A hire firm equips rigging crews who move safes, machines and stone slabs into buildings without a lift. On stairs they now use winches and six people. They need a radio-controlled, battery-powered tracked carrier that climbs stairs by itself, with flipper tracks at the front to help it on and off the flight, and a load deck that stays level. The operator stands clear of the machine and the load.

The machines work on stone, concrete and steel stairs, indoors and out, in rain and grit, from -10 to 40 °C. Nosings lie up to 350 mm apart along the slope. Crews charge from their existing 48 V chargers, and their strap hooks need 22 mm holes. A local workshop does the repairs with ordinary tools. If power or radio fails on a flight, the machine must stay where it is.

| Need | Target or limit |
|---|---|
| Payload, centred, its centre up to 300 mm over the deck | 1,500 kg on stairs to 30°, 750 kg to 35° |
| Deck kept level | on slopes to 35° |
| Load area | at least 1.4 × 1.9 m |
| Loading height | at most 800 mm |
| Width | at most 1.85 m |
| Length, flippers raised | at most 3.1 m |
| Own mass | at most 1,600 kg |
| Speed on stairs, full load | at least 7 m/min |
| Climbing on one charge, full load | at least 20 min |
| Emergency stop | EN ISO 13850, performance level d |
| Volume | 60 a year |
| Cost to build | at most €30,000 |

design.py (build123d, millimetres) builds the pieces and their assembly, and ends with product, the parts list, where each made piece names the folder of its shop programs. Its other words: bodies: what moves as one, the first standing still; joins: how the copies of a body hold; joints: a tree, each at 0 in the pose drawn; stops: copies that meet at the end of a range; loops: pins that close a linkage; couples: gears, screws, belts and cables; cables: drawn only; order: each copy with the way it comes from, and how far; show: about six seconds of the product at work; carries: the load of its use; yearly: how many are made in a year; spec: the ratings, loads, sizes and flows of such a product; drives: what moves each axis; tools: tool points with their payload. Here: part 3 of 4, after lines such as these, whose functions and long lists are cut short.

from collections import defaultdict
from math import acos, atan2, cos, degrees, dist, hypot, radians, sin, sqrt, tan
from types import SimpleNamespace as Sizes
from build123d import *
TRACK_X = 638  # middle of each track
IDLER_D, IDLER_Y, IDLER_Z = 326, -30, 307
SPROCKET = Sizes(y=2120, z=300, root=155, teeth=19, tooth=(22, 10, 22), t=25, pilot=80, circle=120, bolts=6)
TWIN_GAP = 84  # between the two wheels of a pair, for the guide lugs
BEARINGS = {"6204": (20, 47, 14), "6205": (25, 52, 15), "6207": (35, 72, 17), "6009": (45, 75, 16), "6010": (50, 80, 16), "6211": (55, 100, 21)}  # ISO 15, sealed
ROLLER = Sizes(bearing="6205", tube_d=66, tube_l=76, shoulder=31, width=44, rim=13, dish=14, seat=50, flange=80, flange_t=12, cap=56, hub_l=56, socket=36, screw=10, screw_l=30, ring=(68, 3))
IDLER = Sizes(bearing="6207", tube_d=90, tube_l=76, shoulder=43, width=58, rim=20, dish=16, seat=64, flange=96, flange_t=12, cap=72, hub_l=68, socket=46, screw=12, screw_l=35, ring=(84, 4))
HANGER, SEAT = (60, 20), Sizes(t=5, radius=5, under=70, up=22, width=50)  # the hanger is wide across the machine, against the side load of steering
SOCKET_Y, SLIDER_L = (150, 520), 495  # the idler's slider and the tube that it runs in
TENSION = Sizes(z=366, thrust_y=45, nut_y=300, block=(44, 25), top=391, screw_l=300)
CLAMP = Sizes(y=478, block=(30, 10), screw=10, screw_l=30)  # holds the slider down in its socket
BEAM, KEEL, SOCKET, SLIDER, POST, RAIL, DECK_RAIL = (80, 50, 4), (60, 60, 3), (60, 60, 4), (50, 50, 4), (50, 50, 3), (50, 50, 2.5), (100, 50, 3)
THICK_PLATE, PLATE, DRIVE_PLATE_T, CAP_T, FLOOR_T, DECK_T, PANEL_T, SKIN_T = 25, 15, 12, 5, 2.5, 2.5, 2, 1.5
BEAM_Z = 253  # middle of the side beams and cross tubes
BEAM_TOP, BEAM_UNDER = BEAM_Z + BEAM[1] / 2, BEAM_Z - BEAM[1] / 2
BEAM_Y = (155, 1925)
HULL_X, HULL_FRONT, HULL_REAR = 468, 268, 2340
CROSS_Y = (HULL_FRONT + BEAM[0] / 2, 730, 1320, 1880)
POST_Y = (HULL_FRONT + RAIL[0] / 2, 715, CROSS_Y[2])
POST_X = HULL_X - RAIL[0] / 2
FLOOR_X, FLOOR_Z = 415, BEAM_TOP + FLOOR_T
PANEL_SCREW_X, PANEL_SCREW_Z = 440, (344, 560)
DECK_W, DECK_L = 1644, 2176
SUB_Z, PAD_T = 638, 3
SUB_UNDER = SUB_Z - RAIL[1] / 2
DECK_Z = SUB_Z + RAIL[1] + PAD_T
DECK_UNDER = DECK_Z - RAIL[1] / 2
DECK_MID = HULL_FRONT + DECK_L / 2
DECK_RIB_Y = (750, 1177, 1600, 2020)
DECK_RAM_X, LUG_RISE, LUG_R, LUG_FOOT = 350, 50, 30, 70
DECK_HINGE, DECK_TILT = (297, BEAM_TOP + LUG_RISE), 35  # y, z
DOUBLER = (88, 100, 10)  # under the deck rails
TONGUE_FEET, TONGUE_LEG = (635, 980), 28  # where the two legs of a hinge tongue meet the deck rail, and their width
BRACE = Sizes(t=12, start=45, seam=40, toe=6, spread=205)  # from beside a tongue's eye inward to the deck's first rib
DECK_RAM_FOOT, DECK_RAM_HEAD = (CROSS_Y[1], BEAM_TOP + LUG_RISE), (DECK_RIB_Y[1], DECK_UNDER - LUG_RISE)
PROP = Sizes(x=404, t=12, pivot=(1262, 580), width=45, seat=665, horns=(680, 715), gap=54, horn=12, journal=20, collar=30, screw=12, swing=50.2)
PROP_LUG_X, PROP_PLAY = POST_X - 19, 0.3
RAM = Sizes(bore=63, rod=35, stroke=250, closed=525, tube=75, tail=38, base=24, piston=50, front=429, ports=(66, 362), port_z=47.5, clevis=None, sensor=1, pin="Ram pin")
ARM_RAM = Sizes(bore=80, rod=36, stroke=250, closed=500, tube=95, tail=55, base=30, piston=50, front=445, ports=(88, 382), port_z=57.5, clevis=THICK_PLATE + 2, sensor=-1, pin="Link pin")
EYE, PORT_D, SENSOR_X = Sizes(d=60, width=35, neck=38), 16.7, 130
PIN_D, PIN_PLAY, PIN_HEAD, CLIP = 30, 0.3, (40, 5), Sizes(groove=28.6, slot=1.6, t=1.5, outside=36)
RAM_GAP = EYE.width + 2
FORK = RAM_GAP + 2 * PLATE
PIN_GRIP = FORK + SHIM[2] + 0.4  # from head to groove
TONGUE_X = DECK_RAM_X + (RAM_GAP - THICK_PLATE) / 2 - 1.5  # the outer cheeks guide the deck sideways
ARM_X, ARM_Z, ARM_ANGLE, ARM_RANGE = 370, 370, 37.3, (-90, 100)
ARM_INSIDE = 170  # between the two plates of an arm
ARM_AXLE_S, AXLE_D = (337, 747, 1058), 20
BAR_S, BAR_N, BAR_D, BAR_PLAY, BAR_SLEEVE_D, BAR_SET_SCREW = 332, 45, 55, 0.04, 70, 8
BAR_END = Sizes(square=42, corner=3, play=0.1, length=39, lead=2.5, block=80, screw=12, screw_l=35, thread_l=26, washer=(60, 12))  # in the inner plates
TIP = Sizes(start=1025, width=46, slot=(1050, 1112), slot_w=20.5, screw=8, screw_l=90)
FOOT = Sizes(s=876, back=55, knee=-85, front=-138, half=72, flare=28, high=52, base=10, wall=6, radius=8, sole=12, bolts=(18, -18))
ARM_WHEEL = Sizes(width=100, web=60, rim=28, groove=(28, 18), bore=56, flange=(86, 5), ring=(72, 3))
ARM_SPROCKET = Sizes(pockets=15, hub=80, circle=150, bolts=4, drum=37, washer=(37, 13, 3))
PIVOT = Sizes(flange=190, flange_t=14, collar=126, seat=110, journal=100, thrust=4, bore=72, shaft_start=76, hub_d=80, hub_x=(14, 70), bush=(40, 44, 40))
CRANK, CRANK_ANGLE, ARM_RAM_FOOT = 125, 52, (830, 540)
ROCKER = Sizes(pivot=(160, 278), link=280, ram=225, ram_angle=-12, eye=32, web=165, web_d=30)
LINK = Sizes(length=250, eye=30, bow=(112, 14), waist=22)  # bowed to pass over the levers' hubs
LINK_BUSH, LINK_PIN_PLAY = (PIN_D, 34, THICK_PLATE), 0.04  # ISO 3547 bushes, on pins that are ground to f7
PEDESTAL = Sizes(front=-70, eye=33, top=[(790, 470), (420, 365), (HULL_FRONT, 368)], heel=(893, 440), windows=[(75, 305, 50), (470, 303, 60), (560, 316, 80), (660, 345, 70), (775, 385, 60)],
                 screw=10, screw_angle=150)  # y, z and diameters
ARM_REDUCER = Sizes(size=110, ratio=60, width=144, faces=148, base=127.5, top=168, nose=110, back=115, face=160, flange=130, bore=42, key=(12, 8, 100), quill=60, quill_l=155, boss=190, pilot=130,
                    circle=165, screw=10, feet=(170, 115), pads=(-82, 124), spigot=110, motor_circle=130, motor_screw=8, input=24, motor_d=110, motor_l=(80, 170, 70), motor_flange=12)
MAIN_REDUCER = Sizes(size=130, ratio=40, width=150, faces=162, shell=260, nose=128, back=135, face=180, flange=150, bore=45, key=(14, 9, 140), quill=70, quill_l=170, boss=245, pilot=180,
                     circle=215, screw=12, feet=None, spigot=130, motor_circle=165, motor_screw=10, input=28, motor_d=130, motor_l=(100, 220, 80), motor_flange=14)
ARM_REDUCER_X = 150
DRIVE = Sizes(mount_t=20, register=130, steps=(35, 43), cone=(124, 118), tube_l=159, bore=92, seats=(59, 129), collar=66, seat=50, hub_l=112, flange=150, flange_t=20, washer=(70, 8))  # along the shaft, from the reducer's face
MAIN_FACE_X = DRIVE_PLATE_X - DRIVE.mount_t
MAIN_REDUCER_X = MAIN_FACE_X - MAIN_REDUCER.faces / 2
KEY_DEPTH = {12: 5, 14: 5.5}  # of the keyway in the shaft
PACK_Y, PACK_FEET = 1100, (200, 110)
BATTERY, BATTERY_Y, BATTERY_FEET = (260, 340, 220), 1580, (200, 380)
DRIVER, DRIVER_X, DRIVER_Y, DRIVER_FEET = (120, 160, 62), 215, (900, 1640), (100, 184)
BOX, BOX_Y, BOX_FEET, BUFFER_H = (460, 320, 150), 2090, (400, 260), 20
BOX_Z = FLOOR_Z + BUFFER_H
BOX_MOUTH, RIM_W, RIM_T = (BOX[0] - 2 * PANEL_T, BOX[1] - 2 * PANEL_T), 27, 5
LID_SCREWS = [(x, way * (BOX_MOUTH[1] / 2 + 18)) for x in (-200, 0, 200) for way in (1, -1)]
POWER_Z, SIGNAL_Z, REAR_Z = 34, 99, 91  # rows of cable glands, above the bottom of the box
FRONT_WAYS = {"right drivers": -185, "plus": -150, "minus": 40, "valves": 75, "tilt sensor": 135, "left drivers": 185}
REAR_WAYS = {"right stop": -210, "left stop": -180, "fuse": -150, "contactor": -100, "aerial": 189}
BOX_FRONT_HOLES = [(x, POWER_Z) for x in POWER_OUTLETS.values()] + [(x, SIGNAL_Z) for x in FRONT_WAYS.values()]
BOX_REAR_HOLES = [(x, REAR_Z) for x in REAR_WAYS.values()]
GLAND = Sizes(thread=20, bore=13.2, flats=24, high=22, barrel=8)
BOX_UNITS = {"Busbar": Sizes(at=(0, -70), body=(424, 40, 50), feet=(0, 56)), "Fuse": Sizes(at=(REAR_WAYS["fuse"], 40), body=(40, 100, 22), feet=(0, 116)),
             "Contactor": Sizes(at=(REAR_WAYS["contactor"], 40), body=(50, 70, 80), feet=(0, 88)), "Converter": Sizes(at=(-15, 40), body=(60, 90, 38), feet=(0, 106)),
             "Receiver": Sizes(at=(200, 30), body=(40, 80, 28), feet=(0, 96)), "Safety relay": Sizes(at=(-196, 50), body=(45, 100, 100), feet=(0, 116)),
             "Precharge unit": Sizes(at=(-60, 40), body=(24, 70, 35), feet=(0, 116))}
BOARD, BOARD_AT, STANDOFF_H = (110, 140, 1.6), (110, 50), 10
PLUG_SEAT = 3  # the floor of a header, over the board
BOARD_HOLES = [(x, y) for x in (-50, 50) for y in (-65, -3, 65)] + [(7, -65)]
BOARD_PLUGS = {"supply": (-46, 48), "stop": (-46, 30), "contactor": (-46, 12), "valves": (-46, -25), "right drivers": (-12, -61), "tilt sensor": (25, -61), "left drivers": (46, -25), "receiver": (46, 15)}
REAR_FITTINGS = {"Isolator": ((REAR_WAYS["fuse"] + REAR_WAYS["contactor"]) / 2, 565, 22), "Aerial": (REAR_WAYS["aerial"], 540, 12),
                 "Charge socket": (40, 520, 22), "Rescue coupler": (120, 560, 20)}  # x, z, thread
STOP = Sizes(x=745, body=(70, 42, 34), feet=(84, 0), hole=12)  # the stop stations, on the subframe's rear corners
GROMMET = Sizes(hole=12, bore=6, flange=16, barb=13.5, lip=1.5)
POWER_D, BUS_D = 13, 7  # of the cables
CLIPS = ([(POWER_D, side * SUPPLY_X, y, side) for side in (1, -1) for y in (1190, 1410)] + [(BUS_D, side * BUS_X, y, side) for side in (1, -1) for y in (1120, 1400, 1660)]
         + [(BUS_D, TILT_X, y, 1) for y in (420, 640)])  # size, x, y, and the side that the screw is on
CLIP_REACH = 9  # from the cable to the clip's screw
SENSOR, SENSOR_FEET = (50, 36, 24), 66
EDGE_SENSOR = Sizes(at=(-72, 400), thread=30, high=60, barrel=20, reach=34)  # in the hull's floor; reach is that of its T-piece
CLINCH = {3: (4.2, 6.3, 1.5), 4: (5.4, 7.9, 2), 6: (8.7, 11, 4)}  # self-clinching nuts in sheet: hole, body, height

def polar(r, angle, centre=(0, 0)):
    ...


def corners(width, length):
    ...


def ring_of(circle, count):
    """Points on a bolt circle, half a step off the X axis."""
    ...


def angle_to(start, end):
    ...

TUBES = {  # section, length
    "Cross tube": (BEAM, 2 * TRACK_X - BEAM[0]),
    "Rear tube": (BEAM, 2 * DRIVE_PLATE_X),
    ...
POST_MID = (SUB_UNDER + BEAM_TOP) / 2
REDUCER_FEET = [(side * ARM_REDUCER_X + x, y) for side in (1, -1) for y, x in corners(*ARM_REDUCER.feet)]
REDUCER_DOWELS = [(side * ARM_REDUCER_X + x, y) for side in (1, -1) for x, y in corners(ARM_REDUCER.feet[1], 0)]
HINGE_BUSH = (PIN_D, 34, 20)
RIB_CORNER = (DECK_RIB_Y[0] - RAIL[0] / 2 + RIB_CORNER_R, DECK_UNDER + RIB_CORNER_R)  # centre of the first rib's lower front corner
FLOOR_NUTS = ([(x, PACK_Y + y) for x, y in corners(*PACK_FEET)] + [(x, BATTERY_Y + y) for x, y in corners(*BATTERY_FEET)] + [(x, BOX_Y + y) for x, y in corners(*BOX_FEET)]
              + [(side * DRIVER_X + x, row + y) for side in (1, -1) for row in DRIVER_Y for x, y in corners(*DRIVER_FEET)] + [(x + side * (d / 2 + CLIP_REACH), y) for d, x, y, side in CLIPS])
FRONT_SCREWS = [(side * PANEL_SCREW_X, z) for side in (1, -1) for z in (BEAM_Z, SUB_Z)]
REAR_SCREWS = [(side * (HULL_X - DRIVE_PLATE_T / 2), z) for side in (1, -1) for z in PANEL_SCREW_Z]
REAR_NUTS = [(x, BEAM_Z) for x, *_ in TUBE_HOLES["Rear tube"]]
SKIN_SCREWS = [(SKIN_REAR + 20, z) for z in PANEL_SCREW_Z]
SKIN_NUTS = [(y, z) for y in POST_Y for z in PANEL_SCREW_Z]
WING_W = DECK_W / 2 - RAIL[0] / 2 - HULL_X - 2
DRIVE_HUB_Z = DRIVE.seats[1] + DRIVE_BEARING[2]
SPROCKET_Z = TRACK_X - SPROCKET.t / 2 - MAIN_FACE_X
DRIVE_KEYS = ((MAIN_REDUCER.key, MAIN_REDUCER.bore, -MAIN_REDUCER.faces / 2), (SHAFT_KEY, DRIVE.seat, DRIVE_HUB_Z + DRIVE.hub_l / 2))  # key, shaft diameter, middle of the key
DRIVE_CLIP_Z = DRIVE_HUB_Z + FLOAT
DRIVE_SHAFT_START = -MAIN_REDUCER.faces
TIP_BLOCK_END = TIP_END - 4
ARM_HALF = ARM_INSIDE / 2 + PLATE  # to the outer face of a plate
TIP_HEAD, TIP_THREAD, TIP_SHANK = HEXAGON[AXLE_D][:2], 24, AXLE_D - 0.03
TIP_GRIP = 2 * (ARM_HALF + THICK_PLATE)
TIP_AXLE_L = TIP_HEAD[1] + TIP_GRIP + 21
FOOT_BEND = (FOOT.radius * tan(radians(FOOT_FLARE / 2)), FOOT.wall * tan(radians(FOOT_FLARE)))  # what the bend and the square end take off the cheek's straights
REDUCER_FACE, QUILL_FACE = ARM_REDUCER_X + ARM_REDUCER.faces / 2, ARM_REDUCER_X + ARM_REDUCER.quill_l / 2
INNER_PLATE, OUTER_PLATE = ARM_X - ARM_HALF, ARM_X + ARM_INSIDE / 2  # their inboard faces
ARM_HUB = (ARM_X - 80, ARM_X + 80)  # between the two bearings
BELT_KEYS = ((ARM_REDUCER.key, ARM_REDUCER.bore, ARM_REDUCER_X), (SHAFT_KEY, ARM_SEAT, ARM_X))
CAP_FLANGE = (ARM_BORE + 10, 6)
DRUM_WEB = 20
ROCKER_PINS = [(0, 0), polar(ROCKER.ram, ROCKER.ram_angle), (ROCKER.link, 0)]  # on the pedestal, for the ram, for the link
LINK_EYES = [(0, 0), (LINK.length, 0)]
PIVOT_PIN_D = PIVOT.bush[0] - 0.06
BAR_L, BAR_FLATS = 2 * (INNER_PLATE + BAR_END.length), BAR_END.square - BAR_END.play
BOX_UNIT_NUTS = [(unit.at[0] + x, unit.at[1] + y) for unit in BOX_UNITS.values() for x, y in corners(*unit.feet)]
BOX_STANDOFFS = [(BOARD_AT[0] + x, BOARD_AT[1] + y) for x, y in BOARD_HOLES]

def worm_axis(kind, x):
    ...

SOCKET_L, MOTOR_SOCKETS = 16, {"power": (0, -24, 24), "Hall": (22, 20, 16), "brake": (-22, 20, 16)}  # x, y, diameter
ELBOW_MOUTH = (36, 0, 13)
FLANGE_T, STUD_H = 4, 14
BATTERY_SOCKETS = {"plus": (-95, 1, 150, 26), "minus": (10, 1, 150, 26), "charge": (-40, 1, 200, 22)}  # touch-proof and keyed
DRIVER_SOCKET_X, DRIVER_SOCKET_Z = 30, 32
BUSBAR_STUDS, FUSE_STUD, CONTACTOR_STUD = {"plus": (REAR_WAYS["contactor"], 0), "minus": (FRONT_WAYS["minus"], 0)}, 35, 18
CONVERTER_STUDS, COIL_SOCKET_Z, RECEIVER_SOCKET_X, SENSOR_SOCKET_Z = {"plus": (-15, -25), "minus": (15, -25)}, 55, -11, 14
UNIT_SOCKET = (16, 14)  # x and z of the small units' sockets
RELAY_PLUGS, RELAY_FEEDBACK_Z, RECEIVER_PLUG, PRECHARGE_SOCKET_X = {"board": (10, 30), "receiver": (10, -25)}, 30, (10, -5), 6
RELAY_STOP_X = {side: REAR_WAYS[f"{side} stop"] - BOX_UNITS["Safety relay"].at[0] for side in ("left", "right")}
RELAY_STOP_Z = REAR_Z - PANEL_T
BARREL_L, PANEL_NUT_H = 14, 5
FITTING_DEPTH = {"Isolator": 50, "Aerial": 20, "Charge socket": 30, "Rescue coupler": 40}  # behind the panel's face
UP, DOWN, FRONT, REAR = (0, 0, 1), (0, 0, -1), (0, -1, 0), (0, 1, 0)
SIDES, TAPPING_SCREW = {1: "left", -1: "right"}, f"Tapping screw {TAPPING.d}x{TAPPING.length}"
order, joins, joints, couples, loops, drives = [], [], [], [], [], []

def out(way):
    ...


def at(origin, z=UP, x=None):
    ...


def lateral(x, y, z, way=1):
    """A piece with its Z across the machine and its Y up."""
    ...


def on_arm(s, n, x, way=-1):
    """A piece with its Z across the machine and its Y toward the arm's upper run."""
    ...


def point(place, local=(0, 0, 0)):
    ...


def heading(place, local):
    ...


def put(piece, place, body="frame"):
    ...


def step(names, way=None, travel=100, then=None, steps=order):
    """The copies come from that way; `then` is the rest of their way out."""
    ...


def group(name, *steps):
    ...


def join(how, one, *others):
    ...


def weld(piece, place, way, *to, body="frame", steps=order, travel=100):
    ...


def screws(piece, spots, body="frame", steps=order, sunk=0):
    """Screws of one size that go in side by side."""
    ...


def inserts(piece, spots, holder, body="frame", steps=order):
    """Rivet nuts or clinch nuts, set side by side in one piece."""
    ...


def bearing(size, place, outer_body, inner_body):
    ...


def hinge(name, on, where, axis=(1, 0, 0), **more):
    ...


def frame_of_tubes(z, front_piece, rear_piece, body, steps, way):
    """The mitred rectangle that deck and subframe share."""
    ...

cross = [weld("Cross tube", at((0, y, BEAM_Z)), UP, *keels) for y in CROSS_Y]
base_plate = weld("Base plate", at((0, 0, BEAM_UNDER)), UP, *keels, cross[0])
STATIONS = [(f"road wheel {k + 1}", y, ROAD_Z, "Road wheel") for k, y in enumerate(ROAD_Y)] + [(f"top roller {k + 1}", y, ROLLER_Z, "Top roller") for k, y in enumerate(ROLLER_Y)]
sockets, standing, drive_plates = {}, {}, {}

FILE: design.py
for side in SIDES:
    x = side * TRACK_X
    beam = weld("Side beam", at((x, sum(BEAM_Y) / 2, BEAM_Z), x=REAR), out(side), *cross)
    for y, way in zip(BEAM_Y, (FRONT, REAR)):
        weld("Beam cap", at((x, y, BEAM_Z), way), way, beam)
    for label, y, z, wheel in STATIONS:  # each bracket is welded up and bored, and then welded on by its far end
        bracket = group(f"{SIDES[side]} {label} bracket")
        tube = step(put("Roller tube", lateral(x - ROLLER.tube_l / 2, y, z)), steps=bracket)
        if wheel == "Road wheel":
            hanger = weld("Hanger", at((x, y + HANGER[1] / 2, z), FRONT), UP, tube, steps=bracket)
            foot = weld("Hanger seat", at((x + side * (BEAM[0] / 2 - SEAT.radius), y, BEAM_UNDER - SEAT.t), x=out(side)), UP, hanger, steps=bracket)
        else:
            cap = weld("Beam cap", at((x, y, z - ROLLER.tube_d / 2 - CAP_T)), DOWN, tube, steps=bracket)
            foot = weld("Upright", at((x, y, BEAM_TOP + TUBES["Upright"][1] / 2), FRONT, UP), DOWN, cap, steps=bracket)
        step(f"@{SIDES[side]} {label} bracket", DOWN if wheel == "Road wheel" else UP)
        join("weld", foot, beam)
    sockets[side] = weld("Idler socket", at((x, sum(SOCKET_Y) / 2, BEAM_TOP + SOCKET[1] / 2), x=REAR), UP, beam)
    weld("Nut block", at((x, TENSION.nut_y + TENSION.block[1], TENSION.z), FRONT), UP, sockets[side])
    weld("Clamp block", at((x, CLAMP.y, BEAM_TOP + SOCKET[1])), UP, sockets[side])
    drive_plates[side] = weld("Drive plate", lateral(side * (HULL_X - DRIVE_PLATE_T / 2) - DRIVE_PLATE_T / 2, SPROCKET.y, SPROCKET.z), UP, cross[3], travel=200)
rear_tube = weld("Rear tube", at((0, HULL_REAR - BEAM[0] / 2, BEAM_Z), x=(-1, 0, 0)), REAR, *drive_plates.values())
sheet = group("floor")
floor = step(put("Floor", at((0, 0, BEAM_TOP))), steps=sheet)
inserts("Clinch nut M6", [at((*spot, BEAM_TOP), DOWN) for spot in FLOOR_NUTS], floor, steps=sheet)
step("@floor", UP, 400)
join("weld", floor, *cross, rear_tube)
pedestal = weld("Pedestal", lateral(-THICK_PLATE / 2, 0, ARM_Z), UP, base_plate, *cross[:2], travel=300)
for side in SIDES:
    for way in SIDES:
        weld("Ram cheek", lateral(side * DECK_RAM_X + way * (RAM_GAP + PLATE) / 2 - PLATE / 2, *DECK_RAM_FOOT), UP, *cross[:2])
    standing[side] = [weld("Post", at((side * POST_X, y, POST_MID), (0, -side, 0), UP), UP, tube) for y, tube in zip(POST_Y, cross)]
weld("Prop lug", lateral(PROP_LUG_X, *PROP.pivot), FRONT, standing[1][2])
prop_rest = weld("Prop rest", at((POST_X - POST[0] / 2, POST_Y[1] - DOUBLER[2] / 2, PROP.pivot[1] - PROP.width / 2), REAR, out(-1)), out(-1), standing[1][1], travel=40)
top_rails = {side: weld("Top rail", at((side * POST_X, DECK_MID, SUB_Z), x=REAR), UP, *standing[side][1:], drive_plates[side]) for side in SIDES}
sub_front, sub_rear, sub_sides = frame_of_tubes(SUB_Z, "Front tube", "Tail tube", "frame", order, UP)
for side in SIDES:
    join("weld", sub_front, standing[side][0], top_rails[side])
    join("weld", sub_rear, top_rails[side])
    for y in CROSS_Y[1:]:
        weld("Outrigger", at((side * (HULL_X + TUBES["Outrigger"][1] / 2), y, SUB_Z)), UP, top_rails[side], sub_sides[side])
    weld("Wing sheet", at((side * (HULL_X + 2 + WING_W / 2), DECK_MID, SUB_UNDER - SKIN_T)), DOWN, sub_sides[side], sub_front, sub_rear, travel=30)
for side in SIDES:
    for y in DECK_RIB_Y[1:]:
        join("glue", step(put("Deck pad", at((side * POST_X, y, SUB_Z + RAIL[1] / 2))), UP), top_rails[side])
    for y, post in zip(POST_Y, standing[side]):
        inserts(f"Rivet nut M6 grip {POST[2]}", [lateral(side * HULL_X, y, z, side) for z in PANEL_SCREW_Z], post)
for holder, height, wall in ((cross[0], BEAM_Z, BEAM[2]), (sub_front, SUB_Z, RAIL[2])):
    inserts(f"Rivet nut M6 grip {wall}", [at((x, HULL_FRONT, z), FRONT) for x, z in FRONT_SCREWS if z == height], holder)
inserts(f"Rivet nut M6 grip {BEAM[2]}", [at((x, HULL_REAR, z), REAR) for x, z in REAR_NUTS], rear_tube)
TAIL_Y = HULL_FRONT + DECK_L
STOP_AT = {name: at((side * STOP.x, TAIL_Y, SUB_Z), REAR) for side, name in SIDES.items()}
inserts(f"Rivet nut M4 grip {RAIL[2]}", [place * Pos(*spot) for place in STOP_AT.values() for spot in corners(*STOP.feet)], sub_rear)
step([put("Grommet", at((REAR_WAYS[f"{name} stop"], TAIL_Y - RAIL[0], SUB_Z), FRONT)) for name in STOP_AT], FRONT, 15)


def twin_wheels(side, kind, prefix, stations, steps=order):
    """Bearings, live axle, and on each end a wheel screwed to its hub, with the centre screw, for each station (label, y, z, wheel)."""
    x, wide = side * TRACK_X, BEARINGS[kind.bearing][2]
    named = [(f"{SIDES[side]} {label}", y, z, wheel) for label, y, z, wheel in stations]
    rings = {way: [bearing(kind.bearing, lateral(x + way * (kind.tube_l / 2 - wide), y, z, way), "frame", body) for body, y, z, *_ in named] for way in (-side, side)}
    axles = [put(f"{prefix} axle", lateral(x - kind.tube_l / 2 - kind.socket + 2, y, z), body) for body, y, z, *_ in named]
    step(sum(rings[-side], []), out(-side), 40, steps=steps)
    step(axles, out(side), 160, steps=steps)
    step(sum(rings[side], []), out(side), 80, steps=steps)
    wheels = {}
    for way in (-side, side):
        for (body, y, z, wheel), (_, inner), axle in zip(named, rings[way], axles):
            join("press", inner, axle)
            pair = group(f"{body} {SIDES[way]}")
            hub = step(put(f"{prefix} hub", lateral(x + way * kind.tube_l / 2, y, z, way), body), steps=pair)
            wheels[body] = step(put(wheel, lateral(x + way * TWIN_GAP / 2, y, z, way), body), out(-way), 60, steps=pair)
            join("press", wheels[body], hub)
            flange = lateral(x + way * (TWIN_GAP / 2 + kind.width - kind.dish + kind.flange_t), y, z, way)
            screws(TAPPING_SCREW, [flange * Pos(*spot) for spot in ring_of(*kind.ring)], body, pair)
        step([f"@{body} {SIDES[way]}" for body, *_ in named], out(way), kind.socket + 10, steps=steps)
        for body, y, z, *_ in named:
            screws(f"Cap screw M{kind.screw}x{kind.screw_l}", [lateral(x + way * (kind.tube_l / 2 + kind.hub_l - kind.screw), y, z, way)], body, steps, kind.screw)
    for body, y, z, *_ in named:
        hinge(body, "frame", (x, y, z))
    return wheels


track_wheels = {side: twin_wheels(side, ROLLER, "Roller", STATIONS) for side in SIDES}


def worm_drive(prefix, kind, place, body, path, rated, peak, speed):
    """A reducer with its gear motor, which go in along `path`; the motor's shaft and the worm follow the output."""
    motor_at = place * Location(worm_axis(kind, kind.face))
    rotor, unit = f"{body} motor", group(f"{body} drive")
    case, cover = put(f"{prefix} reducer", place), put(f"{prefix} reducer cover", place)
    wheel, worm = put(f"{prefix} worm wheel", place, body), put(f"{prefix} worm", motor_at, rotor)
    step([case, cover, wheel, worm], steps=unit)
    motor = step([put(f"{prefix} motor", motor_at), put(f"{prefix} motor shaft", motor_at, rotor)], heading(motor_at, UP), 70, steps=unit)
    screws(f"Cap screw M{kind.motor_screw}x30", [motor_at * Pos(*spot, kind.motor_flange) for spot in ring_of(kind.motor_circle, 4)], steps=unit)
    order.append({"put": [f"@{body} drive"], "path": path})
    hinge(body, "frame", point(place))
    hinge(rotor, "frame", point(motor_at), heading(motor_at, UP))
    couples.append({"follows": rotor, "drive": body, "ratio": kind.ratio, "between": [worm, wheel], "unit": True})
    drives.append({"joint": body, "by": motor, "rated": rated, "peak": peak, "speed": speed, "brake": True})
    return motor_at


def key_name(key):
    return "Key " + "x".join(str(size) for size in key)


def key_place(shaft_at, key, seat, middle):
    return shaft_at * at((0, seat / 2 - KEY_DEPTH[key[0]], middle), (0, 1, 0), UP)


# Main drives: 2 kW at 3000 rpm is 6.4 N m; x 10 at 95 % x 40 at 70 % gives 1700 N m at 7.5 rpm, or 7.9 m/min, and both tracks pull 20.4 kN.
# With 1500 kg a stair of 30 degrees takes 18 kN, and with 750 kg one of 35 degrees takes 15; the arm belts are not counted.
# From rest the worm gives 47 %, so that the motors' peak of 10.3 N m starts the machine with 22 kN.
main_motors, sprockets = {}, {}
for side in SIDES:
    body = f"{SIDES[side]} track"
    axis = lateral(side * MAIN_FACE_X, SPROCKET.y, SPROCKET.z, side)
    housing = step(put("Drive tube", axis), out(-side), DRIVE.tube_l - DRIVE.mount_t + 2, [(0, 0, 150), (-side * 60, 0, 0), (0, 0, 400)])
    main_motors[side] = worm_drive("Main", MAIN_REDUCER, lateral(side * MAIN_REDUCER_X, SPROCKET.y, SPROCKET.z, -1), body, [(-side * 25, 0, 0), (0, 0, 560)], 1700, 2700, 45)
    screws("Bolt M12x50", [axis * Pos(*spot, DRIVE.mount_t + DRIVE_PLATE_T) for spot in ring_of(MAIN_REDUCER.circle, 8)])
    cartridge = group(f"{body} shaft")
    shaft = step(put("Drive shaft", axis * Pos(0, 0, DRIVE_SHAFT_START), body), steps=cartridge)
    for seat, way in zip(DRIVE.seats, (-side, side)):
        _, inner = step(bearing("6211", axis * Pos(0, 0, seat), "frame", body), out(way), 250, steps=cartridge)
        join("press", inner, shaft)
    for key, seat, middle in DRIVE_KEYS:
        step(put(key_name(key), key_place(axis, key, seat, middle), body), UP, 30, steps=cartridge)
    step(f"@{body} shaft", out(side), 340)
    join("snap", step(put("Circlip 100", axis * Pos(0, 0, DRIVE_CLIP_Z)), out(side), 130), housing)
    step(put("Sprocket hub", axis * Pos(0, 0, DRIVE_HUB_Z), body), out(side), 130)
    sprockets[side] = step(put("Sprocket", lateral(side * TRACK_X - SPROCKET.t / 2, SPROCKET.y, SPROCKET.z), body), out(side), 100)
    screws("Bolt M12x45", [axis * Pos(*spot, SPROCKET_Z + SPROCKET.t) for spot in ring_of(SPROCKET.circle, SPROCKET.bolts)], body)
    step(put("End washer", axis * Pos(0, 0, DRIVE_HUB_Z + DRIVE.hub_l), body), out(side), 30)
    screws("Bolt M16x35", [axis * Pos(0, 0, DRIVE_HUB_Z + DRIVE.hub_l + DRIVE.washer[1])], body)


def pinned(x, y, z, way, body, then=None, pin=RAM.pin):
    place = lateral(x - way * (FORK / 2 + PIN_HEAD[1]), y, z, way)
    name = step(put(pin, place, body), out(-way), FORK + 15, then)
    step(put("Shim 30", place * Pos(0, 0, PIN_HEAD[1] + FORK), body), out(way), 12, then)
    join("snap", step(put("Circlip 30", place * Pos(0, 0, PIN_HEAD[1] + PIN_GRIP + 0.05), body), out(way), 10, then), name)


def ram(name, kind, size, x, foot, head, moves, elbow_turns, way, path=None):
    """A ram from its foot on the frame to its head on the body that it moves. Gives the barrel and rod, the mouths of its two elbows, and the barrel's place."""
    length = dist(foot, head)
    along = (0, (head[0] - foot[0]) / length, (head[1] - foot[1]) / length)
    top = (0, -along[2], along[1]) if along[1] > 0 else (0, along[2], -along[1])
    place = at((x, *foot), top, along)
    pair = step([put(f"{kind} barrel", place, name), put(f"{kind} rod", place * Pos(length, 0, 0), f"{name} rod")], *(path or (along, 700)))
    pinned(x, *foot, way, *([name] if size.clevis else ["frame", [(0, 15, 0), (0, 0, 400)]]), pin=size.pin)
    elbows = [place * Pos(port, 0, size.port_z) * Rot(0, 0, turn) for port, turn in zip(size.ports, elbow_turns)]
    step([put("Elbow", elbow, name) for elbow in elbows], top, 20)
    hinge(name, "frame", (x, *foot))
    joints.append({"name": f"{name} rod", "type": "slide", "on": name, "moves": f"{name} rod", "at": (x, *head), "axis": along, "range": [size.closed - length, size.closed + size.stroke - length]})
    loops.append({"between": [f"{name} rod", moves], "at": (x, *head), "axis": (1, 0, 0)})
    return pair, [(point(elbow, ELBOW_MOUTH), heading(elbow, (1, 0, 0))) for elbow in elbows], place


# Arm swing: 90 kN at 180 bar press the arms down with 4.4 kN m at -90 degrees, 6.1 at -60, 7.8 at -30, 8.6 at -13, where the tips meet level ground,
# 9 at 15 and 1.4 at 100; to lift the nose with 1500 kg takes 6.7 at -13 and 5.3 at -30. The rating is the least from -30 to 37 degrees, and the
# brake is the load-holding valve
# At the head of a stair the arms swing down to the landing before the machine tips, and let the nose down as the deck comes level.
# The ram's lever shortens toward both ends of the swing: from the stroke sensor, the controller throttles a proportional valve to keep 8 degrees a second.
# Port reliefs of 200 bar let the arms yield to a blow. Steep arms would meet the front edge of a raised deck: from the two stroke sensors, the
# controller keeps them under 55 degrees unless the deck is down, and the deck down while they are higher.
crank_pin = point(on_arm(*polar(CRANK, CRANK_ANGLE), 0))[1:]
span = dist(ROCKER.pivot, crank_pin)
rocker_angle = angle_to(ROCKER.pivot, crank_pin) - degrees(acos((ROCKER.link ** 2 + span ** 2 - LINK.length ** 2) / (2 * ROCKER.link * span)))
ROCKER_AT = lateral(0, *ROCKER.pivot) * Rot(0, 0, rocker_angle)
_, rod_pin, link_pin = rocker_pins = [point(ROCKER_AT, spot)[1:] for spot in ROCKER_PINS]
LINK_AT = lateral(0, *crank_pin) * Rot(0, 0, angle_to(crank_pin, link_pin))

for spot in (ROCKER.pivot, ARM_RAM_FOOT):
    join("press", step(put("Link bush", lateral(-LINK_BUSH[2] / 2, *spot)), out(1), 40), pedestal)
arm_ram, arm_ram_mouths, arm_ram_at = ram("arm ram", "Arm ram", ARM_RAM, 0, ARM_RAM_FOOT, rod_pin, "rocker", (200, 160), 1, (UP, 105, [(0, 90, 0), (0, 0, 400)]))
cheeks = group("rocker")
web = step(put("Rocker web", ROCKER_AT * Pos(ROCKER.web, 0, -RAM_GAP / 2), "rocker"), steps=cheeks)
for way in SIDES:
    weld("Rocker", ROCKER_AT * Pos(0, 0, way * (RAM_GAP + PLATE) / 2 - PLATE / 2), out(way), web, body="rocker", steps=cheeks)
step("@rocker", FRONT, 450)
bushed = group("link")
link = step(put("Link", LINK_AT * Pos(0, 0, -EYE.width / 2), "link"), steps=bushed)
join("press", link, *step([put("Link bush", LINK_AT * Pos(*eye, -LINK_BUSH[2] / 2), "link") for eye in LINK_EYES], out(1), 50, steps=bushed))
step("@link", FRONT, 450)
for spot in rocker_pins:
    pinned(0, *spot, 1, "rocker", pin=ARM_RAM.pin)
hinge("rocker", "frame", (0, *ROCKER.pivot))
hinge("link", "rocker", (0, *link_pin))
loops.append({"between": ["link", "arms"], "at": (0, *crank_pin), "axis": (1, 0, 0)})
step(put("Front panel", at((0, HULL_FRONT, 0), FRONT)), FRONT, 500)
screws("Button screw M6x16", [at((x, HULL_FRONT - PANEL_T, z), FRONT) for x, z in FRONT_SCREWS])
swing = group("lever")
BAR_AT = on_arm(BAR_S, BAR_N, RAM_GAP / 2)
bar_sleeve = step(put("Bar sleeve", BAR_AT, "arms"), steps=swing)
for way in SIDES:
    lever = weld("Lever", on_arm(0, 0, way * (RAM_GAP + PLATE) / 2 + PLATE / 2), out(way), bar_sleeve, body="arms", steps=swing)
    lever_hub = weld("Lever hub", lateral(way * PIVOT.hub_x[0], 0, ARM_Z, way), out(way), lever, body="arms", steps=swing)
    join("press", step(put("Hub bush", lateral(way * PIVOT.hub_x[0], 0, ARM_Z, way), "arms"), out(way), 80, steps=swing), lever_hub)
step(put("Cross bar", on_arm(BAR_S, BAR_N, BAR_L / 2), "arms"), out(1), 400, steps=swing)
screws(f"Set screw M{BAR_SET_SCREW}x8", [BAR_AT * at((0, -(BAR_D - BAR_PLAY) / 2 - 8, RAM_GAP / 2), FRONT)], "arms", swing)
step("@lever", FRONT, 300)
step(put("Pivot pin", lateral(-PIVOT.hub_x[1], 0, ARM_Z)), out(1), 170)
outward = (0, *polar(1, PEDESTAL.screw_angle))
screws(f"Set screw M{PEDESTAL.screw}x20", [at(Vector(0, 0, ARM_Z) + Vector(outward) * (PIVOT_PIN_D / 2 + 20), outward)])
pinned(0, *crank_pin, 1, "arms", pin=ARM_RAM.pin)
hinge("arms", "frame", (0, 0, ARM_Z), (-1, 0, 0), range=[limit - ARM_ANGLE for limit in ARM_RANGE])
drives.append({"joint": "arms", "by": arm_ram, "rated": 7800, "peak": 9000, "speed": 8, "brake": True})

# Arm belts: 750 W at 3000 rpm is 2.4 N m; x 6 x 60 at 62 % gives 535 N m at 8.3 rpm, the speed of the tracks.
# Each reducer is bolted to a milled seat with its axis set in line with the pivot pin; two dowels, their holes reamed through plate and foot together, keep it there.
arm_motors = {}
for side in SIDES:
    body, x = f"{SIDES[side]} arm belt", side * ARM_X
    axis = lateral(0, 0, ARM_Z, side)
    arm_motors[side] = worm_drive("Arm", ARM_REDUCER, lateral(side * ARM_REDUCER_X, 0, ARM_Z), body, [(0, 0, 1), (0, -660, 0)], 535, 870, 50)
    screws("Bolt M12x35", [at((u, y, BEAM_UNDER), DOWN) for u, y in REDUCER_FEET if u * side > 0])
    join("press", base_plate, *step([put("Dowel", at((u, y, BEAM_UNDER))) for u, y in REDUCER_DOWELS if u * side > 0], DOWN, 35))
    keyed = group(f"{body} shaft")
    shaft = step(put("Belt shaft", axis * Pos(0, 0, PIVOT.shaft_start), body), steps=keyed)
    step(put("Key 12x8x100", key_place(axis, *BELT_KEYS[0]), body), UP, 30, steps=keyed)
    step(f"@{body} shaft", out(side), 200)
    step(put("Pivot sleeve", axis * Pos(0, 0, REDUCER_FACE)), out(side), 260)
    screws("Cap screw M10x30", [axis * Pos(*spot, REDUCER_FACE + PIVOT.flange_t) for spot in ring_of(ARM_REDUCER.circle, 8)])
    _, inner = step(bearing("6010", axis * Pos(0, 0, ARM_HUB[0] - BEARINGS["6010"][2]), "frame", body), out(side), 200)
    join("press", inner, shaft)

    plates = {}
    for way, name in ((-side, "inner"), (side, "outer")):  # each plate with its tip block, bush or cap, and foot
        part, face = group(f"{SIDES[side]} {name} plate"), x + way * ARM_HALF
        plate = step(put("Inner arm plate" if name == "inner" else "Arm plate", on_arm(0, 0, face - way * PLATE / 2 + PLATE / 2), "arms"), steps=part)
        weld("Tip block", on_arm(ARM_AXLE_S[2], 0, face + way * THICK_PLATE / 2 + THICK_PLATE / 2), out(way), plate, body="arms", steps=part)
        if name == "inner":
            weld("Bar block", on_arm(BAR_S, BAR_N, side * (INNER_PLATE + PLATE + THICK_PLATE / 2) + THICK_PLATE / 2), out(side), plate, body="arms", steps=part)
            boss = weld("Pivot boss", axis * Pos(0, 0, INNER_PLATE), out(-side), plate, body="arms", steps=part)
            join("press", step(put("Pivot bush", axis * Pos(0, 0, INNER_PLATE - PIVOT.thrust), "arms"), out(-side), 40, steps=part), boss)
        else:
            weld("Bearing cap", axis * Pos(0, 0, OUTER_PLATE - CAP_FLANGE[1]), out(-side), plate, body="arms", steps=part)
        shoe, foot = group(f"{SIDES[side]} {name} foot"), on_arm(FOOT.s, 0, face, way)
        wall_z = (FOOT.high + FOOT.base) / 2
        base = step(put("Foot base", foot, "arms"), steps=shoe)
        cheeks = [weld("Foot cheek", foot * at((u * (FOOT.half - FOOT.wall), FOOT.knee + FOOT_BEND[0], wall_z), out(u), FRONT), out(way), base, body="arms", steps=shoe) for u in SIDES]
        weld("Foot back", foot * at((0, FOOT.back, wall_z), FRONT), out(way), base, *cheeks, body="arms", steps=shoe)
        weld("Foot sole", foot * at((0, FOOT.front, FOOT.high / 2), FRONT), out(way), base, body="arms", steps=shoe)
        plates[name] = foot

    step(f"@{SIDES[side]} inner plate", out(side), 220)
    bar_end = on_arm(BAR_S, BAR_N, side * (INNER_PLATE + PLATE + THICK_PLATE), side)
    step(put("Bar washer", bar_end, "arms"), out(side), 30)
    screws(f"Bolt M{BAR_END.screw}x{BAR_END.screw_l}", [bar_end * Pos(0, 0, BAR_END.washer[1])], "arms")
    step(put("Key 14x9x100", key_place(axis, *BELT_KEYS[1]), body), UP, 30)
    drum = group(f"{body} sprocket")
    hub = step(put("Belt hub", axis * Pos(0, 0, ARM_HUB[0]), body), steps=drum)
    sprocket = weld("Belt sprocket", on_arm(0, 0, x - THICK_PLATE / 2, 1), out(side), hub, body=body, steps=drum)
    for way in SIDES:
        step(put("Belt drum", on_arm(0, 0, x + way * THICK_PLATE / 2, way), body), out(way), 100, steps=drum)
        step([put("Large washer M12", on_arm(*spot, x + way * (THICK_PLATE / 2 + DRUM_WEB), way), body) for spot in ring_of(ARM_SPROCKET.circle, ARM_SPROCKET.bolts)], out(way), 30, steps=drum)
    grip = THICK_PLATE / 2 + DRUM_WEB + ARM_SPROCKET.washer[2]
    screws("Bolt M12x90", [on_arm(*spot, x + side * grip, side) for spot in ring_of(ARM_SPROCKET.circle, ARM_SPROCKET.bolts)], body, drum)
    step([put("Lock nut M12", on_arm(*spot, x - side * grip, -side), body) for spot in ring_of(ARM_SPROCKET.circle, ARM_SPROCKET.bolts)], out(-side), 30, steps=drum)
    step(f"@{body} sprocket", out(side), 190)
    _, inner = step(bearing("6009", axis * Pos(0, 0, ARM_HUB[1]), "arms", body), out(side), 40)
    join("press", inner, shaft)

    step([put("Axle bolt M20x220", on_arm(s, 0, x - side * ARM_HALF, -side), "arms") for s in ARM_AXLE_S[:2]], out(-side), 221)
    step(put("Tip axle", on_arm(ARM_AXLE_S[2], 0, x - side * (TIP_GRIP / 2 + TIP_HEAD[1]), side) * Rot(0, 0, 90), "arms"), out(-side), TIP_AXLE_L)
    step([put("Outer spacer", on_arm(s, 0, x - side * ARM_INSIDE / 2, side), "arms") for s in ARM_AXLE_S], out(side), 250)
    arm_wheels = {}
    for k, (s, piece) in enumerate(zip(ARM_AXLE_S, ("Large arm wheel", "Middle arm wheel", "Tip wheel"))):
        name, wide = f"{SIDES[side]} arm wheel {k + 1}", BEARINGS["6204"][2]
        part = group(name)
        wheel = arm_wheels[name] = step(put(piece, on_arm(s, 0, x - side * ARM_WHEEL.width / 2, side), name), steps=part)
        core = step(put("Wheel sleeve", on_arm(s, 0, x - side * ARM_WHEEL.web / 2, side), name), out(side), 90, steps=part)
        join("press", core, wheel)
        flange = on_arm(s, 0, x + side * (ARM_WHEEL.web / 2 + ARM_WHEEL.flange[1]), side)
        screws(TAPPING_SCREW, [flange * Pos(*spot) for spot in ring_of(*ARM_WHEEL.ring)], name, part)
        for way in SIDES:
            outer, inner = step(bearing("6204", on_arm(s, 0, x + way * (ARM_WHEEL.web / 2 - wide), way), name, "arms"), out(way), 50, steps=part)
            join("press", outer, core)
            if way == 1:
                step(put("Inner spacer", on_arm(s, 0, x + ARM_WHEEL.web / 2 - wide), "arms"), out(-1), 80, steps=part)
        step(f"@{name}", out(side), 220)
        hinge(name, "arms", point(on_arm(s, 0, x)))
    step([put("Outer spacer", on_arm(s, 0, x + side * ARM_WHEEL.web / 2, side), "arms") for s in ARM_AXLE_S], out(side), 130)
    belt = put("Arm belt", on_arm(0, 0, x), "arms")
    order.append({"put": [belt], "in_place": "wound"})
    step(f"@{SIDES[side]} outer plate", out(side), 70)
    step([put("Nut M20", on_arm(s, 0, x + side * ARM_HALF, side), "arms") for s in ARM_AXLE_S[:2]], out(side), 30)
    for way, name in ((-side, "inner"), (side, "outer")):  # the draw screws set the belt's tension, and the axle's nut then clamps the setting
        screws(f"Cap screw M{TIP.screw}x{TIP.screw_l}", [on_arm(TIP_BLOCK_END, 0, x + way * (ARM_HALF + THICK_PLATE / 2)) * Rot(0, 90, 0)], "arms")
        step(f"@{SIDES[side]} {name} foot", out(way), 40)
        screws("Bolt M16x25", [plates[name] * Pos(0, n, FOOT.base) for n in FOOT.bolts], "arms", sunk=FOOT.high)
    step(put("Nut M20", on_arm(ARM_AXLE_S[2], 0, x + side * TIP_GRIP / 2, side), "arms"), out(side), 30)
    couples.extend({"follows": name, "drive": body, "between": [wheel, sprocket], "belt": belt} for name, wheel in arm_wheels.items())

# Idlers, each on its slider; the M20 screw pushes it forward and the M10 screw clamps it
for side in SIDES:
    x, cap_y = side * TRACK_X, IDLER_Y + IDLER.tube_d / 2
    fork = []
    slider = step(put("Idler slider", at((x, cap_y + CAP_T + SLIDER_L / 2, IDLER_Z), x=REAR)), steps=fork)
    cap = weld("Keel cap", at((x, cap_y, IDLER_Z), REAR), FRONT, slider, steps=fork)
    weld("Idler tube", lateral(x - IDLER.tube_l / 2, IDLER_Y, IDLER_Z), FRONT, cap, steps=fork)
    weld("Thrust block", at((x, TENSION.thrust_y + TENSION.block[1], TENSION.z), FRONT), UP, slider, steps=fork)
    track_wheels[side] |= twin_wheels(side, IDLER, "Idler", [("idler", IDLER_Y, IDLER_Z, "Idler wheel")], fork)
    group(f"{SIDES[side]} idler slider", *fork)
    step(f"@{SIDES[side]} idler slider", FRONT, 400)
    tensioner = group(f"{SIDES[side]} tension screw")
    step(put(f"Bolt M20x{TENSION.screw_l}", at((x, TENSION.thrust_y + TENSION.block[1] + TENSION.screw_l, TENSION.z), REAR)), steps=tensioner)
    step(put("Nut M20", at((x, TENSION.nut_y + TENSION.block[1], TENSION.z), REAR)), FRONT, TENSION.screw_l - 10, steps=tensioner)
    step(f"@{SIDES[side]} tension screw", REAR, TENSION.screw_l - 35)
    clamp = group(f"{SIDES[side]} clamp screw")
    step(put(f"Bolt M{CLAMP.screw}x{CLAMP.screw_l}", at((x, CLAMP.y, IDLER_Z + SLIDER[1] / 2 + CLAMP.screw_l))), steps=clamp)
    step(put(f"Thin nut M{CLAMP.screw}", at((x, CLAMP.y, BEAM_TOP + SOCKET[1] + CLAMP.block[1]))), DOWN, CLAMP.screw_l, steps=clamp)
    step(f"@{SIDES[side]} clamp screw", UP, CLAMP.screw_l)

# Hydraulics and electrics on the floor of the hull
PACK_AT, BATTERY_AT, BOX_AT = at((0, PACK_Y, FLOOR_Z)), at((0, BATTERY_Y, FLOOR_Z)), at((0, BOX_Y, BOX_Z))
DRIVER_AT = {(side, role): at((side * DRIVER_X, y, FLOOR_Z)) for side in SIDES for role, y in zip(("arm", "main"), DRIVER_Y)}
for piece, place, feet in [("Power pack", PACK_AT, PACK_FEET), ("Battery", BATTERY_AT, BATTERY_FEET)] + [("Driver", place, DRIVER_FEET) for place in DRIVER_AT.values()]:
    step(put(piece, place), UP, 420)
    screws("Cap screw M6x12", [place * Pos(*spot, FLANGE_T) for spot in corners(*feet)])
for d, x, y, side in CLIPS:
    place = at((x, y, FLOOR_Z), x=out(side))
    step(put(f"Cable clip {d}", place), UP, 30)
    screws("Button screw M6x10", [place * Pos(d / 2 + CLIP_REACH, 0, 2)])
# Finds the edge of a stair ahead: the controller then blocks forward drive, unless the nose is more than 3 degrees up
EDGE_AT = at((*EDGE_SENSOR.at, FLOOR_Z))
step(put("Edge sensor", EDGE_AT), UP, 60)
step(put(f"Panel nut M{EDGE_SENSOR.thread}", EDGE_AT * Pos(0, 0, -FLOOR_T - PANEL_NUT_H)), DOWN, 30)
step([put("Buffer", BOX_AT * Pos(*spot, -BUFFER_H)) for spot in corners(*BOX_FEET)], UP, 30)
cabinet = group("control box")
tray = step(put("Control box", BOX_AT), steps=cabinet)
box_ends = [weld("Box end", BOX_AT * lateral(side * BOX_MOUTH[0] / 2, 0, 0, side), out(side), tray, steps=cabinet, travel=30) for side in SIDES]
RIM_AT = BOX_AT * Pos(0, 0, BOX[2])
rim = weld("Box rim", RIM_AT, UP, tray, *box_ends, steps=cabinet, travel=30)
for d, spots in ((4, BOX_UNIT_NUTS), (3, BOX_STANDOFFS)):
    inserts(f"Clinch nut M{d}", [BOX_AT * at((*spot, 0), DOWN) for spot in spots], tray, steps=cabinet)
inserts("Clinch nut M6", [RIM_AT * Pos(*spot, RIM_T) for spot in LID_SCREWS], rim, steps=cabinet)
for way, holes in ((-1, BOX_FRONT_HOLES), (1, BOX_REAR_HOLES)):
    spots = [BOX_AT * at((x, way * BOX[1] / 2, z), (0, way, 0)) for x, z in holes]
    step([put("Cable gland", spot) for spot in spots], (0, way, 0), 20, steps=cabinet)
    step([put(f"Panel nut M{GLAND.thread}", spot * Pos(0, 0, -PANEL_T - PANEL_NUT_H)) for spot in spots], (0, -way, 0), 20, steps=cabinet)
UNIT_AT = {name: BOX_AT * Pos(*unit.at, PANEL_T) for name, unit in BOX_UNITS.items()}
for name, place in UNIT_AT.items():
    step(put(name, place), UP, 170, steps=cabinet)
    screws("Cap screw M4x8", [place * Pos(*spot, FLANGE_T) for spot in corners(*BOX_UNITS[name].feet)], steps=cabinet)
step([put("Standoff", BOX_AT * Pos(*spot, PANEL_T)) for spot in BOX_STANDOFFS], UP, 20, steps=cabinet)
BOARD_PLACE = BOX_AT * Pos(*BOARD_AT, PANEL_T + STANDOFF_H)
step(put("Control board", BOARD_PLACE), UP, 160, steps=cabinet)
screws("Button screw M3x6", [BOARD_PLACE * Pos(*spot, BOARD[2]) for spot in BOARD_HOLES], steps=cabinet)
step("@control box", UP, 400)
screws("Button screw M6x8", [BOX_AT * Pos(*spot, PANEL_T) for spot in corners(*BOX_FEET)])
# The lid is clamped on the rim's nuts, which leave the gasket 4 of its 6 mm
LID_AT, cover = RIM_AT * at((0, 0, RIM_T + CLINCH[6][2] + PANEL_T), DOWN), group("box lid")
lid = step(put("Box lid", LID_AT), steps=cover)
join("glue", step(put("Lid gasket", LID_AT * Pos(0, 0, PANEL_T)), DOWN, 40, steps=cover), lid)
step("@box lid", UP, 260)
screws("Button screw M6x8", [LID_AT * at((*spot, 0), DOWN) for spot in LID_SCREWS])

# Deck: its valve is relieved at 150 bar, so that an overload stays down. Two rams of 47 kN on a lever of 0.235 m then give 22 kN m, where the
# payload asks 17.3, and more as the deck rises; at 30 bar they draw it onto its pads. 6 l/min tilts it 2 degrees a second or more.
# Load chart, for a centred load whose own centre is 300 over the deck: 1500 kg to 30 degrees, 750 kg to 35. With the arms level, the plumb line then meets
# the track 130 or more ahead of the last nosing that is always under it. The controller has the slope from tilt sensor and deck stroke, and the weight from the
# motors' current; beyond the chart it only lets the machine back down.
deck_rams = {side: ram(f"{SIDES[side]} deck ram", "Sensing" if side == 1 else "Ram", RAM, side * DECK_RAM_X, DECK_RAM_FOOT, DECK_RAM_HEAD, "deck", (90 * side, 145 * side), side) for side in SIDES}
# The prop is swung up by hand under the raised deck, which is then let down into its fork.
PROP_AT = lateral(PROP.x - PROP_PLAY, *PROP.pivot)
strut = group("prop")
step(put("Prop bush", PROP_AT), steps=strut)
prop = step(put("Prop", lateral(PROP.x + PROP.t, *PROP.pivot, -1), "prop"), out(-1), 30, steps=strut)
step(put("Large washer M12", lateral(PROP.x - PROP_PLAY, *PROP.pivot, -1)), out(-1), 20, steps=strut)
step("@prop", UP, 15, [(-10, 0, 0), (0, 0, 200)])
screws(f"Bolt M{PROP.screw}x35", [lateral(PROP.x - PROP_PLAY - ARM_SPROCKET.washer[2], *PROP.pivot, -1)])
hinge("prop", "frame", (PROP.x, *PROP.pivot), (-1, 0, 0), range=[0, PROP.swing], after={"deck": DECK_TILT}, holds_by="hand")
top = group("deck")
deck_front, deck_rear, deck_sides = frame_of_tubes(DECK_Z, "End tube", "End tube", "deck", top, None)
deck_rails = {side: weld("Deck rail", at((side * DECK_RAM_X, DECK_MID, DECK_Z), x=REAR), UP, deck_front, deck_rear, body="deck", steps=top) for side in SIDES}
ribs, outer_ribs = [], {}
for y in DECK_RIB_Y:
    ribs.append(weld("Inner deck rib", at((0, y, DECK_Z)), UP, *deck_rails.values(), body="deck", steps=top))
    for side in SIDES:
        outer_ribs[side, y] = weld("Outer deck rib", at((side * (DECK_W / 2 - RAIL[0] - TUBES["Outer deck rib"][1] / 2), y, DECK_Z)), UP, deck_rails[side], deck_sides[side], body="deck", steps=top)
tongues = {}
for side in SIDES:
    x = side * DECK_RAM_X
    doublers = [weld("Rail doubler", at((x, y, DECK_UNDER), DOWN), DOWN, deck_rails[side], body="deck", steps=top) for y in (*TONGUE_FEET, DECK_RAM_HEAD[0])]
    tongues[side] = weld("Hinge tongue", lateral(side * TONGUE_X - THICK_PLATE / 2, *DECK_HINGE), DOWN, *doublers[:2], body="deck", steps=top)
    slope = lateral(side * (TONGUE_X - THICK_PLATE / 2), *DECK_HINGE) * Rot(0, 0, angle_to(DECK_HINGE, RIB_CORNER))
    weld("Tongue brace", slope * Rot(-90 * side, 0, 0) * Pos(0, 0, -BRACE.t / 2), DOWN, tongues[side], ribs[0], body="deck", steps=top)
    for way in SIDES:
        weld("Ram lug", lateral(x + way * (RAM_GAP + PLATE) / 2 + PLATE / 2, *DECK_RAM_HEAD) * Rot(180, 0, 0), DOWN, doublers[2], body="deck", steps=top)
deck_plate = weld("Deck plate", at((0, DECK_MID, DECK_Z + RAIL[1] / 2)), UP, deck_front, deck_rear, *deck_sides.values(), *deck_rails.values(), *ribs, *outer_ribs.values(),
                  body="deck", steps=top)  # stitch welded from below
for side in SIDES:
    join("press", step(put("Hinge bush", lateral(side * TONGUE_X - HINGE_BUSH[2] / 2, *DECK_HINGE), "deck"), out(side), 40, steps=top), tongues[side])
SENSOR_AT = at((0, DECK_RIB_Y[0], DECK_UNDER), DOWN, (-1, 0, 0))
inserts(f"Rivet nut M4 grip {RAIL[2]}", [SENSOR_AT * Pos(*spot) for spot in corners(SENSOR_FEET, 0)], ribs[0], "deck", top)
step(put("Tilt sensor", SENSOR_AT, "deck"), DOWN, 40, steps=top)
screws("Cap screw M4x16", [SENSOR_AT * Pos(*spot, FLANGE_T) for spot in corners(SENSOR_FEET, 0)], "deck", top)
step("@deck", REAR, 70, [[0, 0, 450]])
for side in SIDES:
    pinned(side * DECK_RAM_X, *DECK_HINGE, side, "frame", [(0, 300, 0), (0, 0, 60), (side * 650, 0, 0)])  # through the hull's open side
    pinned(side * DECK_RAM_X, *DECK_RAM_HEAD, side, "deck", [(0, 0, -110), (side * 650, 0, 0)])
# Both rams drive it, and the brake is the load-holding valve
hinge("deck", "frame", (0, *DECK_HINGE), range=[0, DECK_TILT])
drives.append({"joint": "deck", "by": deck_rams[1][0], "rated": 22000, "peak": 22000, "speed": 2, "brake": True})
stops = [{"joint": "prop", "at": 0, "between": [prop, prop_rest]}, {"joint": "prop", "at": PROP.swing, "between": [prop, outer_ribs[1, DECK_RIB_Y[1]]]}]

# Stop stations, rear panel, tracks, and last the side skins, which slide out forward between hull and track
for place in STOP_AT.values():
    step([put("Stop contacts", place), put("Stop button", place * Pos(0, 0, STOP.body[2]))], REAR, 30)
    screws("Cap screw M4x16", [place * Pos(*spot, FLANGE_T) for spot in corners(*STOP.feet)])
panel = group("rear panel")
step(put("Rear panel", at((0, HULL_REAR + PANEL_T, 0), FRONT)), steps=panel)
FITTING_AT = {name: at((x, HULL_REAR + PANEL_T, z), REAR) for name, (x, z, _) in REAR_FITTINGS.items()}
for name, place in FITTING_AT.items():
    behind = name == "Isolator"
    step(put(name, place), FRONT if behind else REAR, 70, steps=panel)
    step(put(f"Panel nut M{REAR_FITTINGS[name][2]}", place * Pos(0, 0, 0 if behind else -PANEL_T - PANEL_NUT_H)), REAR if behind else FRONT, 40, steps=panel)
step(put("Isolator key", FITTING_AT["Isolator"] * Pos(0, 0, BARREL_L - PANEL_T)), REAR, 20, steps=panel)
panel[-1]["turn"] = {"at": point(FITTING_AT["Isolator"]), "axis": REAR, "angle": 90}
step("@rear panel", REAR, 160)
for piece, spots in (("Button screw M6x12", REAR_SCREWS), ("Button screw M6x16", REAR_NUTS)):
    screws(piece, [at((x, HULL_REAR + PANEL_T, z), REAR) for x, z in spots])
for side in SIDES:
    track = put("Track", lateral(side * TRACK_X, 0, 0))
    order.append({"put": [track], "in_place": "wound"})
    couples.extend({"follows": name, "drive": f"{SIDES[side]} track", "between": [wheel, sprockets[side]], "belt": track} for name, wheel in track_wheels[side].items())
    step(put("Side skin", lateral(side * (HULL_X + SKIN_T / 2) - SKIN_T / 2, 0, 0)), out(side), 25, [[0, -2900, 0]])
    for piece, spots in (("Button screw M6x12", SKIN_SCREWS), ("Button screw M6x16", SKIN_NUTS)):
        screws(piece, [lateral(side * (HULL_X + SKIN_T), y, z, side) for y, z in spots])

# ---------------------------------------------------------------- cables and hoses, all
#
# 48 V: battery (200 A, 300 for 10 s) - fuse 200 A - isolator - contactor - busbar, on 35 mm2; the minus goes straight to the busbar. The heaviest climb
#   draws 90 A and the pump 60; the controller shares out the drivers' current so that the sum stays under 180.
#   Busbar to each main driver (80 A peak), each arm driver (30 A peak) and the pump (60 A), on 6 mm2 silicone cores.
#   The precharge unit bridges the contactor with 22 ohms (2.4 A); the contactor closes when the drivers report 90 % of the battery's voltage.
#   The charge lead leaves the battery through a 25 A fuse in its case; all three of the battery's plugs are touch-proof.
# 24 V: converter (10 A), fed ahead of the contactor; it supplies the board, the safety relay and the tilt sensor.
# 24 V behind the safety relay, on two of its contacts: the contactor's and precharge coils, two valve coils at a time and the pump relay (2.7 A),
#   and the four brakes (3.4 A). Both stop stations and the receiver's two stop relays lie in series in each of its two channels, which it watches for
#   shorts; it resets only if the contactor's mirror contact shows it open. A stop, or a lost radio link, drops the contactor, centres the valves and
#   lets the spring brakes close.
# 5 V: the board's regulator (0.5 A), for its controller, its bus transceiver and the receiver.
# Each motor has three leads from its own driver: phases, Hall sensors and brake. The drivers of one side hang on one
#   cable from the board (RS-485 and brake supply). Valves and pump relay share a six-core cable from the board's switches.
# The stroke sensors of the arm ram and the left deck ram hang on the same bus, behind the right and the left arm driver.
# The edge sensor joins that bus by a T-piece between the right arm driver and the arm ram.
# The tilt sensor reaches an analogue input over the deck's hinge; the receiver a serial input.
# Oil, 180 bar: a proportional 4/3 valve, whose coils the board's switches pulse, feeds the arm ram with 0.5 to 4.2 l/min; a plain one feeds both deck rams.
#   Without power, a workshop hand pump on the rescue coupler raises the deck.
cables = []


def lead(d, finish, *route):
    """A cable through points, each on the frame or as (body, point); its corners are rounded at 3.3 diameters."""
    owners = [stop[0] if isinstance(stop[0], str) else "frame" for stop in route]
    spots = [Vector(stop[1] if isinstance(stop[0], str) else stop) for stop in route]
    ways = [(b - a).normalized() for a, b in zip(spots, spots[1:])]
    through = [(owners[0], spots[0], ways[0])]
    for owner, spot, before, after in zip(owners[1:], spots[1:], ways, ways[1:]):
        back = 3.3 * d * tan(radians(before.get_angle(after) / 2))
        through += [(owner, spot - before * back, before), (owner, spot + after * back, after)] if back > 0.1 else [(owner, spot, after)]
    through.append((owners[-1], spots[-1], ways[-1]))
    cables.append({"d": d, "finish": f"{finish} rubber", "through": [[owner, [round(v, 2) for v in spot], [round(v, 4) for v in way]] for owner, spot, way in through]})


def beyond(spot, way, length):
    return tuple(Vector(spot) + Vector(way) * length)


def with_y(spot, y):
    return (spot[0], y, spot[2])


def with_z(spot, z):
    return (spot[0], spot[1], z)


def stud(name, spot, way=UP):
    """Where a lug leaves the stud of a unit in the box."""
    top = point(UNIT_AT[name], (*spot, BOX_UNITS[name].body[2] + STUD_H))
    return top if way == UP else beyond(beyond(top, DOWN, 3), way, 4)


def socket(name, x, end, z):
    return point(UNIT_AT[name], (x, end * (BOX_UNITS[name].body[1] / 2 + SOCKET_L), z))


def plug(name, spot):
    return point(UNIT_AT[name], (*spot, BOX_UNITS[name].body[2] + SOCKET_L))


def service_loop(way, end):
    """From a rear gland up behind the box and forward over its lid, so that the rear panel can be drawn off with its leads on."""
    x, behind = REAR_WAYS[way], HULL_REAR - 28
    return [(x, behind, BOX_Z + REAR_Z), (x, behind, OVER_LID), (x, behind - 120, OVER_LID), (x, behind - 120, end[2]), end]


def fitting_end(name, x=0):
    return point(FITTING_AT[name], (x, 0, -FITTING_DEPTH[name]))


def driver_socket(side, role, x, end):
    return point(DRIVER_AT[side, role], (x * DRIVER_SOCKET_X, end * (DRIVER[1] / 2 + SOCKET_L), DRIVER_SOCKET_Z))


BOX_FRONT, BATTERY_D, HOSE_D = BOX_Y - BOX[1] / 2, 11, 14
LOW, HIGH, ROOF, OVER_LID = BOX_Z + POWER_Z, BOX_Z + SIGNAL_Z, BOX_Z + BOX[2] - 14, BOX_Z + BOX[2] + 36
PLUGS = {name: point(BOARD_PLACE, (*spot, BOARD[2] + PLUG_SEAT)) for name, spot in BOARD_PLUGS.items()}
GATES = {name: (x, BOX_FRONT, HIGH) for name, x in FRONT_WAYS.items()}
ON_CLIPS = {d: FLOOR_Z + d / 2 + 1.5 for d in (POWER_D, BUS_D)}

# Battery to busbar
poles = {name: point(BATTERY_AT, (x, BATTERY[1] / 2 + SOCKET_L, z)) for name, (x, _, z, _) in BATTERY_SOCKETS.items()}
fuse_in, fuse_out = stud("Fuse", (0, -FUSE_STUD)), stud("Fuse", (0, FUSE_STUD))
bar_plus, bar_minus = stud("Busbar", BUSBAR_STUDS["plus"], REAR), stud("Busbar", BUSBAR_STUDS["minus"], FRONT)
contactor_in, contactor_out = stud("Contactor", (0, CONTACTOR_STUD), REAR), stud("Contactor", (0, -CONTACTOR_STUD), FRONT)
isolator_x = REAR_WAYS["fuse"] - REAR_FITTINGS["Isolator"][0]
lead(BATTERY_D, "red", poles["plus"], beyond(poles["plus"], REAR, 30), beyond(GATES["plus"], FRONT, 52), with_z(fuse_in, HIGH), fuse_in)
lead(BATTERY_D, "red", fuse_out, with_z(fuse_out, BOX_Z + REAR_Z), *service_loop("fuse", fitting_end("Isolator", isolator_x)))
lead(BATTERY_D, "red", contactor_in, beyond(contactor_in, REAR, 20), with_y(with_z(contactor_in, BOX_Z + REAR_Z), BOX_Y + BOX[1] / 2 - 20), *service_loop("contactor", fitting_end("Isolator", -isolator_x)))
lead(BATTERY_D, "red", contactor_out, beyond(contactor_out, FRONT, 22), beyond(bar_plus, REAR, 16), bar_plus)
lead(BATTERY_D, "black", poles["minus"], beyond(poles["minus"], REAR, 30), beyond(GATES["minus"], FRONT, 50), beyond(GATES["minus"], REAR, 22), beyond(bar_minus, FRONT, 17), bar_minus)
start, end = fitting_end("Charge socket"), poles["charge"]
lead(9, "black", start, beyond(start, FRONT, 40), (end[0] - 30, BOX_Y, start[2]), beyond(end, REAR, 60), end)

# Stop stations: along inside the tail tube, out through its grommets, and down behind the box
for name, place in STOP_AT.items():
    start, x, end = point(place, (0, 0, -4)), REAR_WAYS[f"{name} stop"], socket("Safety relay", RELAY_STOP_X[name], 1, RELAY_STOP_Z)
    inside, behind = TAIL_Y - RAIL[0] / 2, HULL_REAR - 28
    lead(GROMMET.bore, "yellow", start, with_y(start, inside), (x, inside, SUB_Z), (x, behind, SUB_Z), with_y(end, behind), end)

# Inside the box
for pole, source in (("plus", stud("Contactor", (0, CONTACTOR_STUD))), ("minus", stud("Busbar", BUSBAR_STUDS["minus"]))):
    inlet = stud("Converter", CONVERTER_STUDS[pole])
    lead(4, "red" if pole == "plus" else "black", source, with_z(source, source[2] + 18), with_z(inlet, source[2] + 18), inlet)
for way in SIDES:
    start, end = stud("Contactor", (0, way * CONTACTOR_STUD), out(1)), stud("Precharge unit", (0, way * CONTACTOR_STUD))
    lead(4, "red", start, with_z(end, start[2]), end)
coil_in, coil_out = [socket("Precharge unit", way * PRECHARGE_SOCKET_X, 1, UNIT_SOCKET[1]) for way in SIDES]
coil, mirror_contact = [socket("Contactor", way * UNIT_SOCKET[0], 1, COIL_SOCKET_Z) for way in SIDES]
for name, start, high in (("supply", socket("Converter", UNIT_SOCKET[0], 1, UNIT_SOCKET[1]), BOX_Z + 58), ("contactor", coil_in, HIGH)):
    turn = beyond(start, REAR, 22)
    lead(5, "grey", start, turn, with_z(turn, high), with_z(PLUGS[name], high), PLUGS[name])
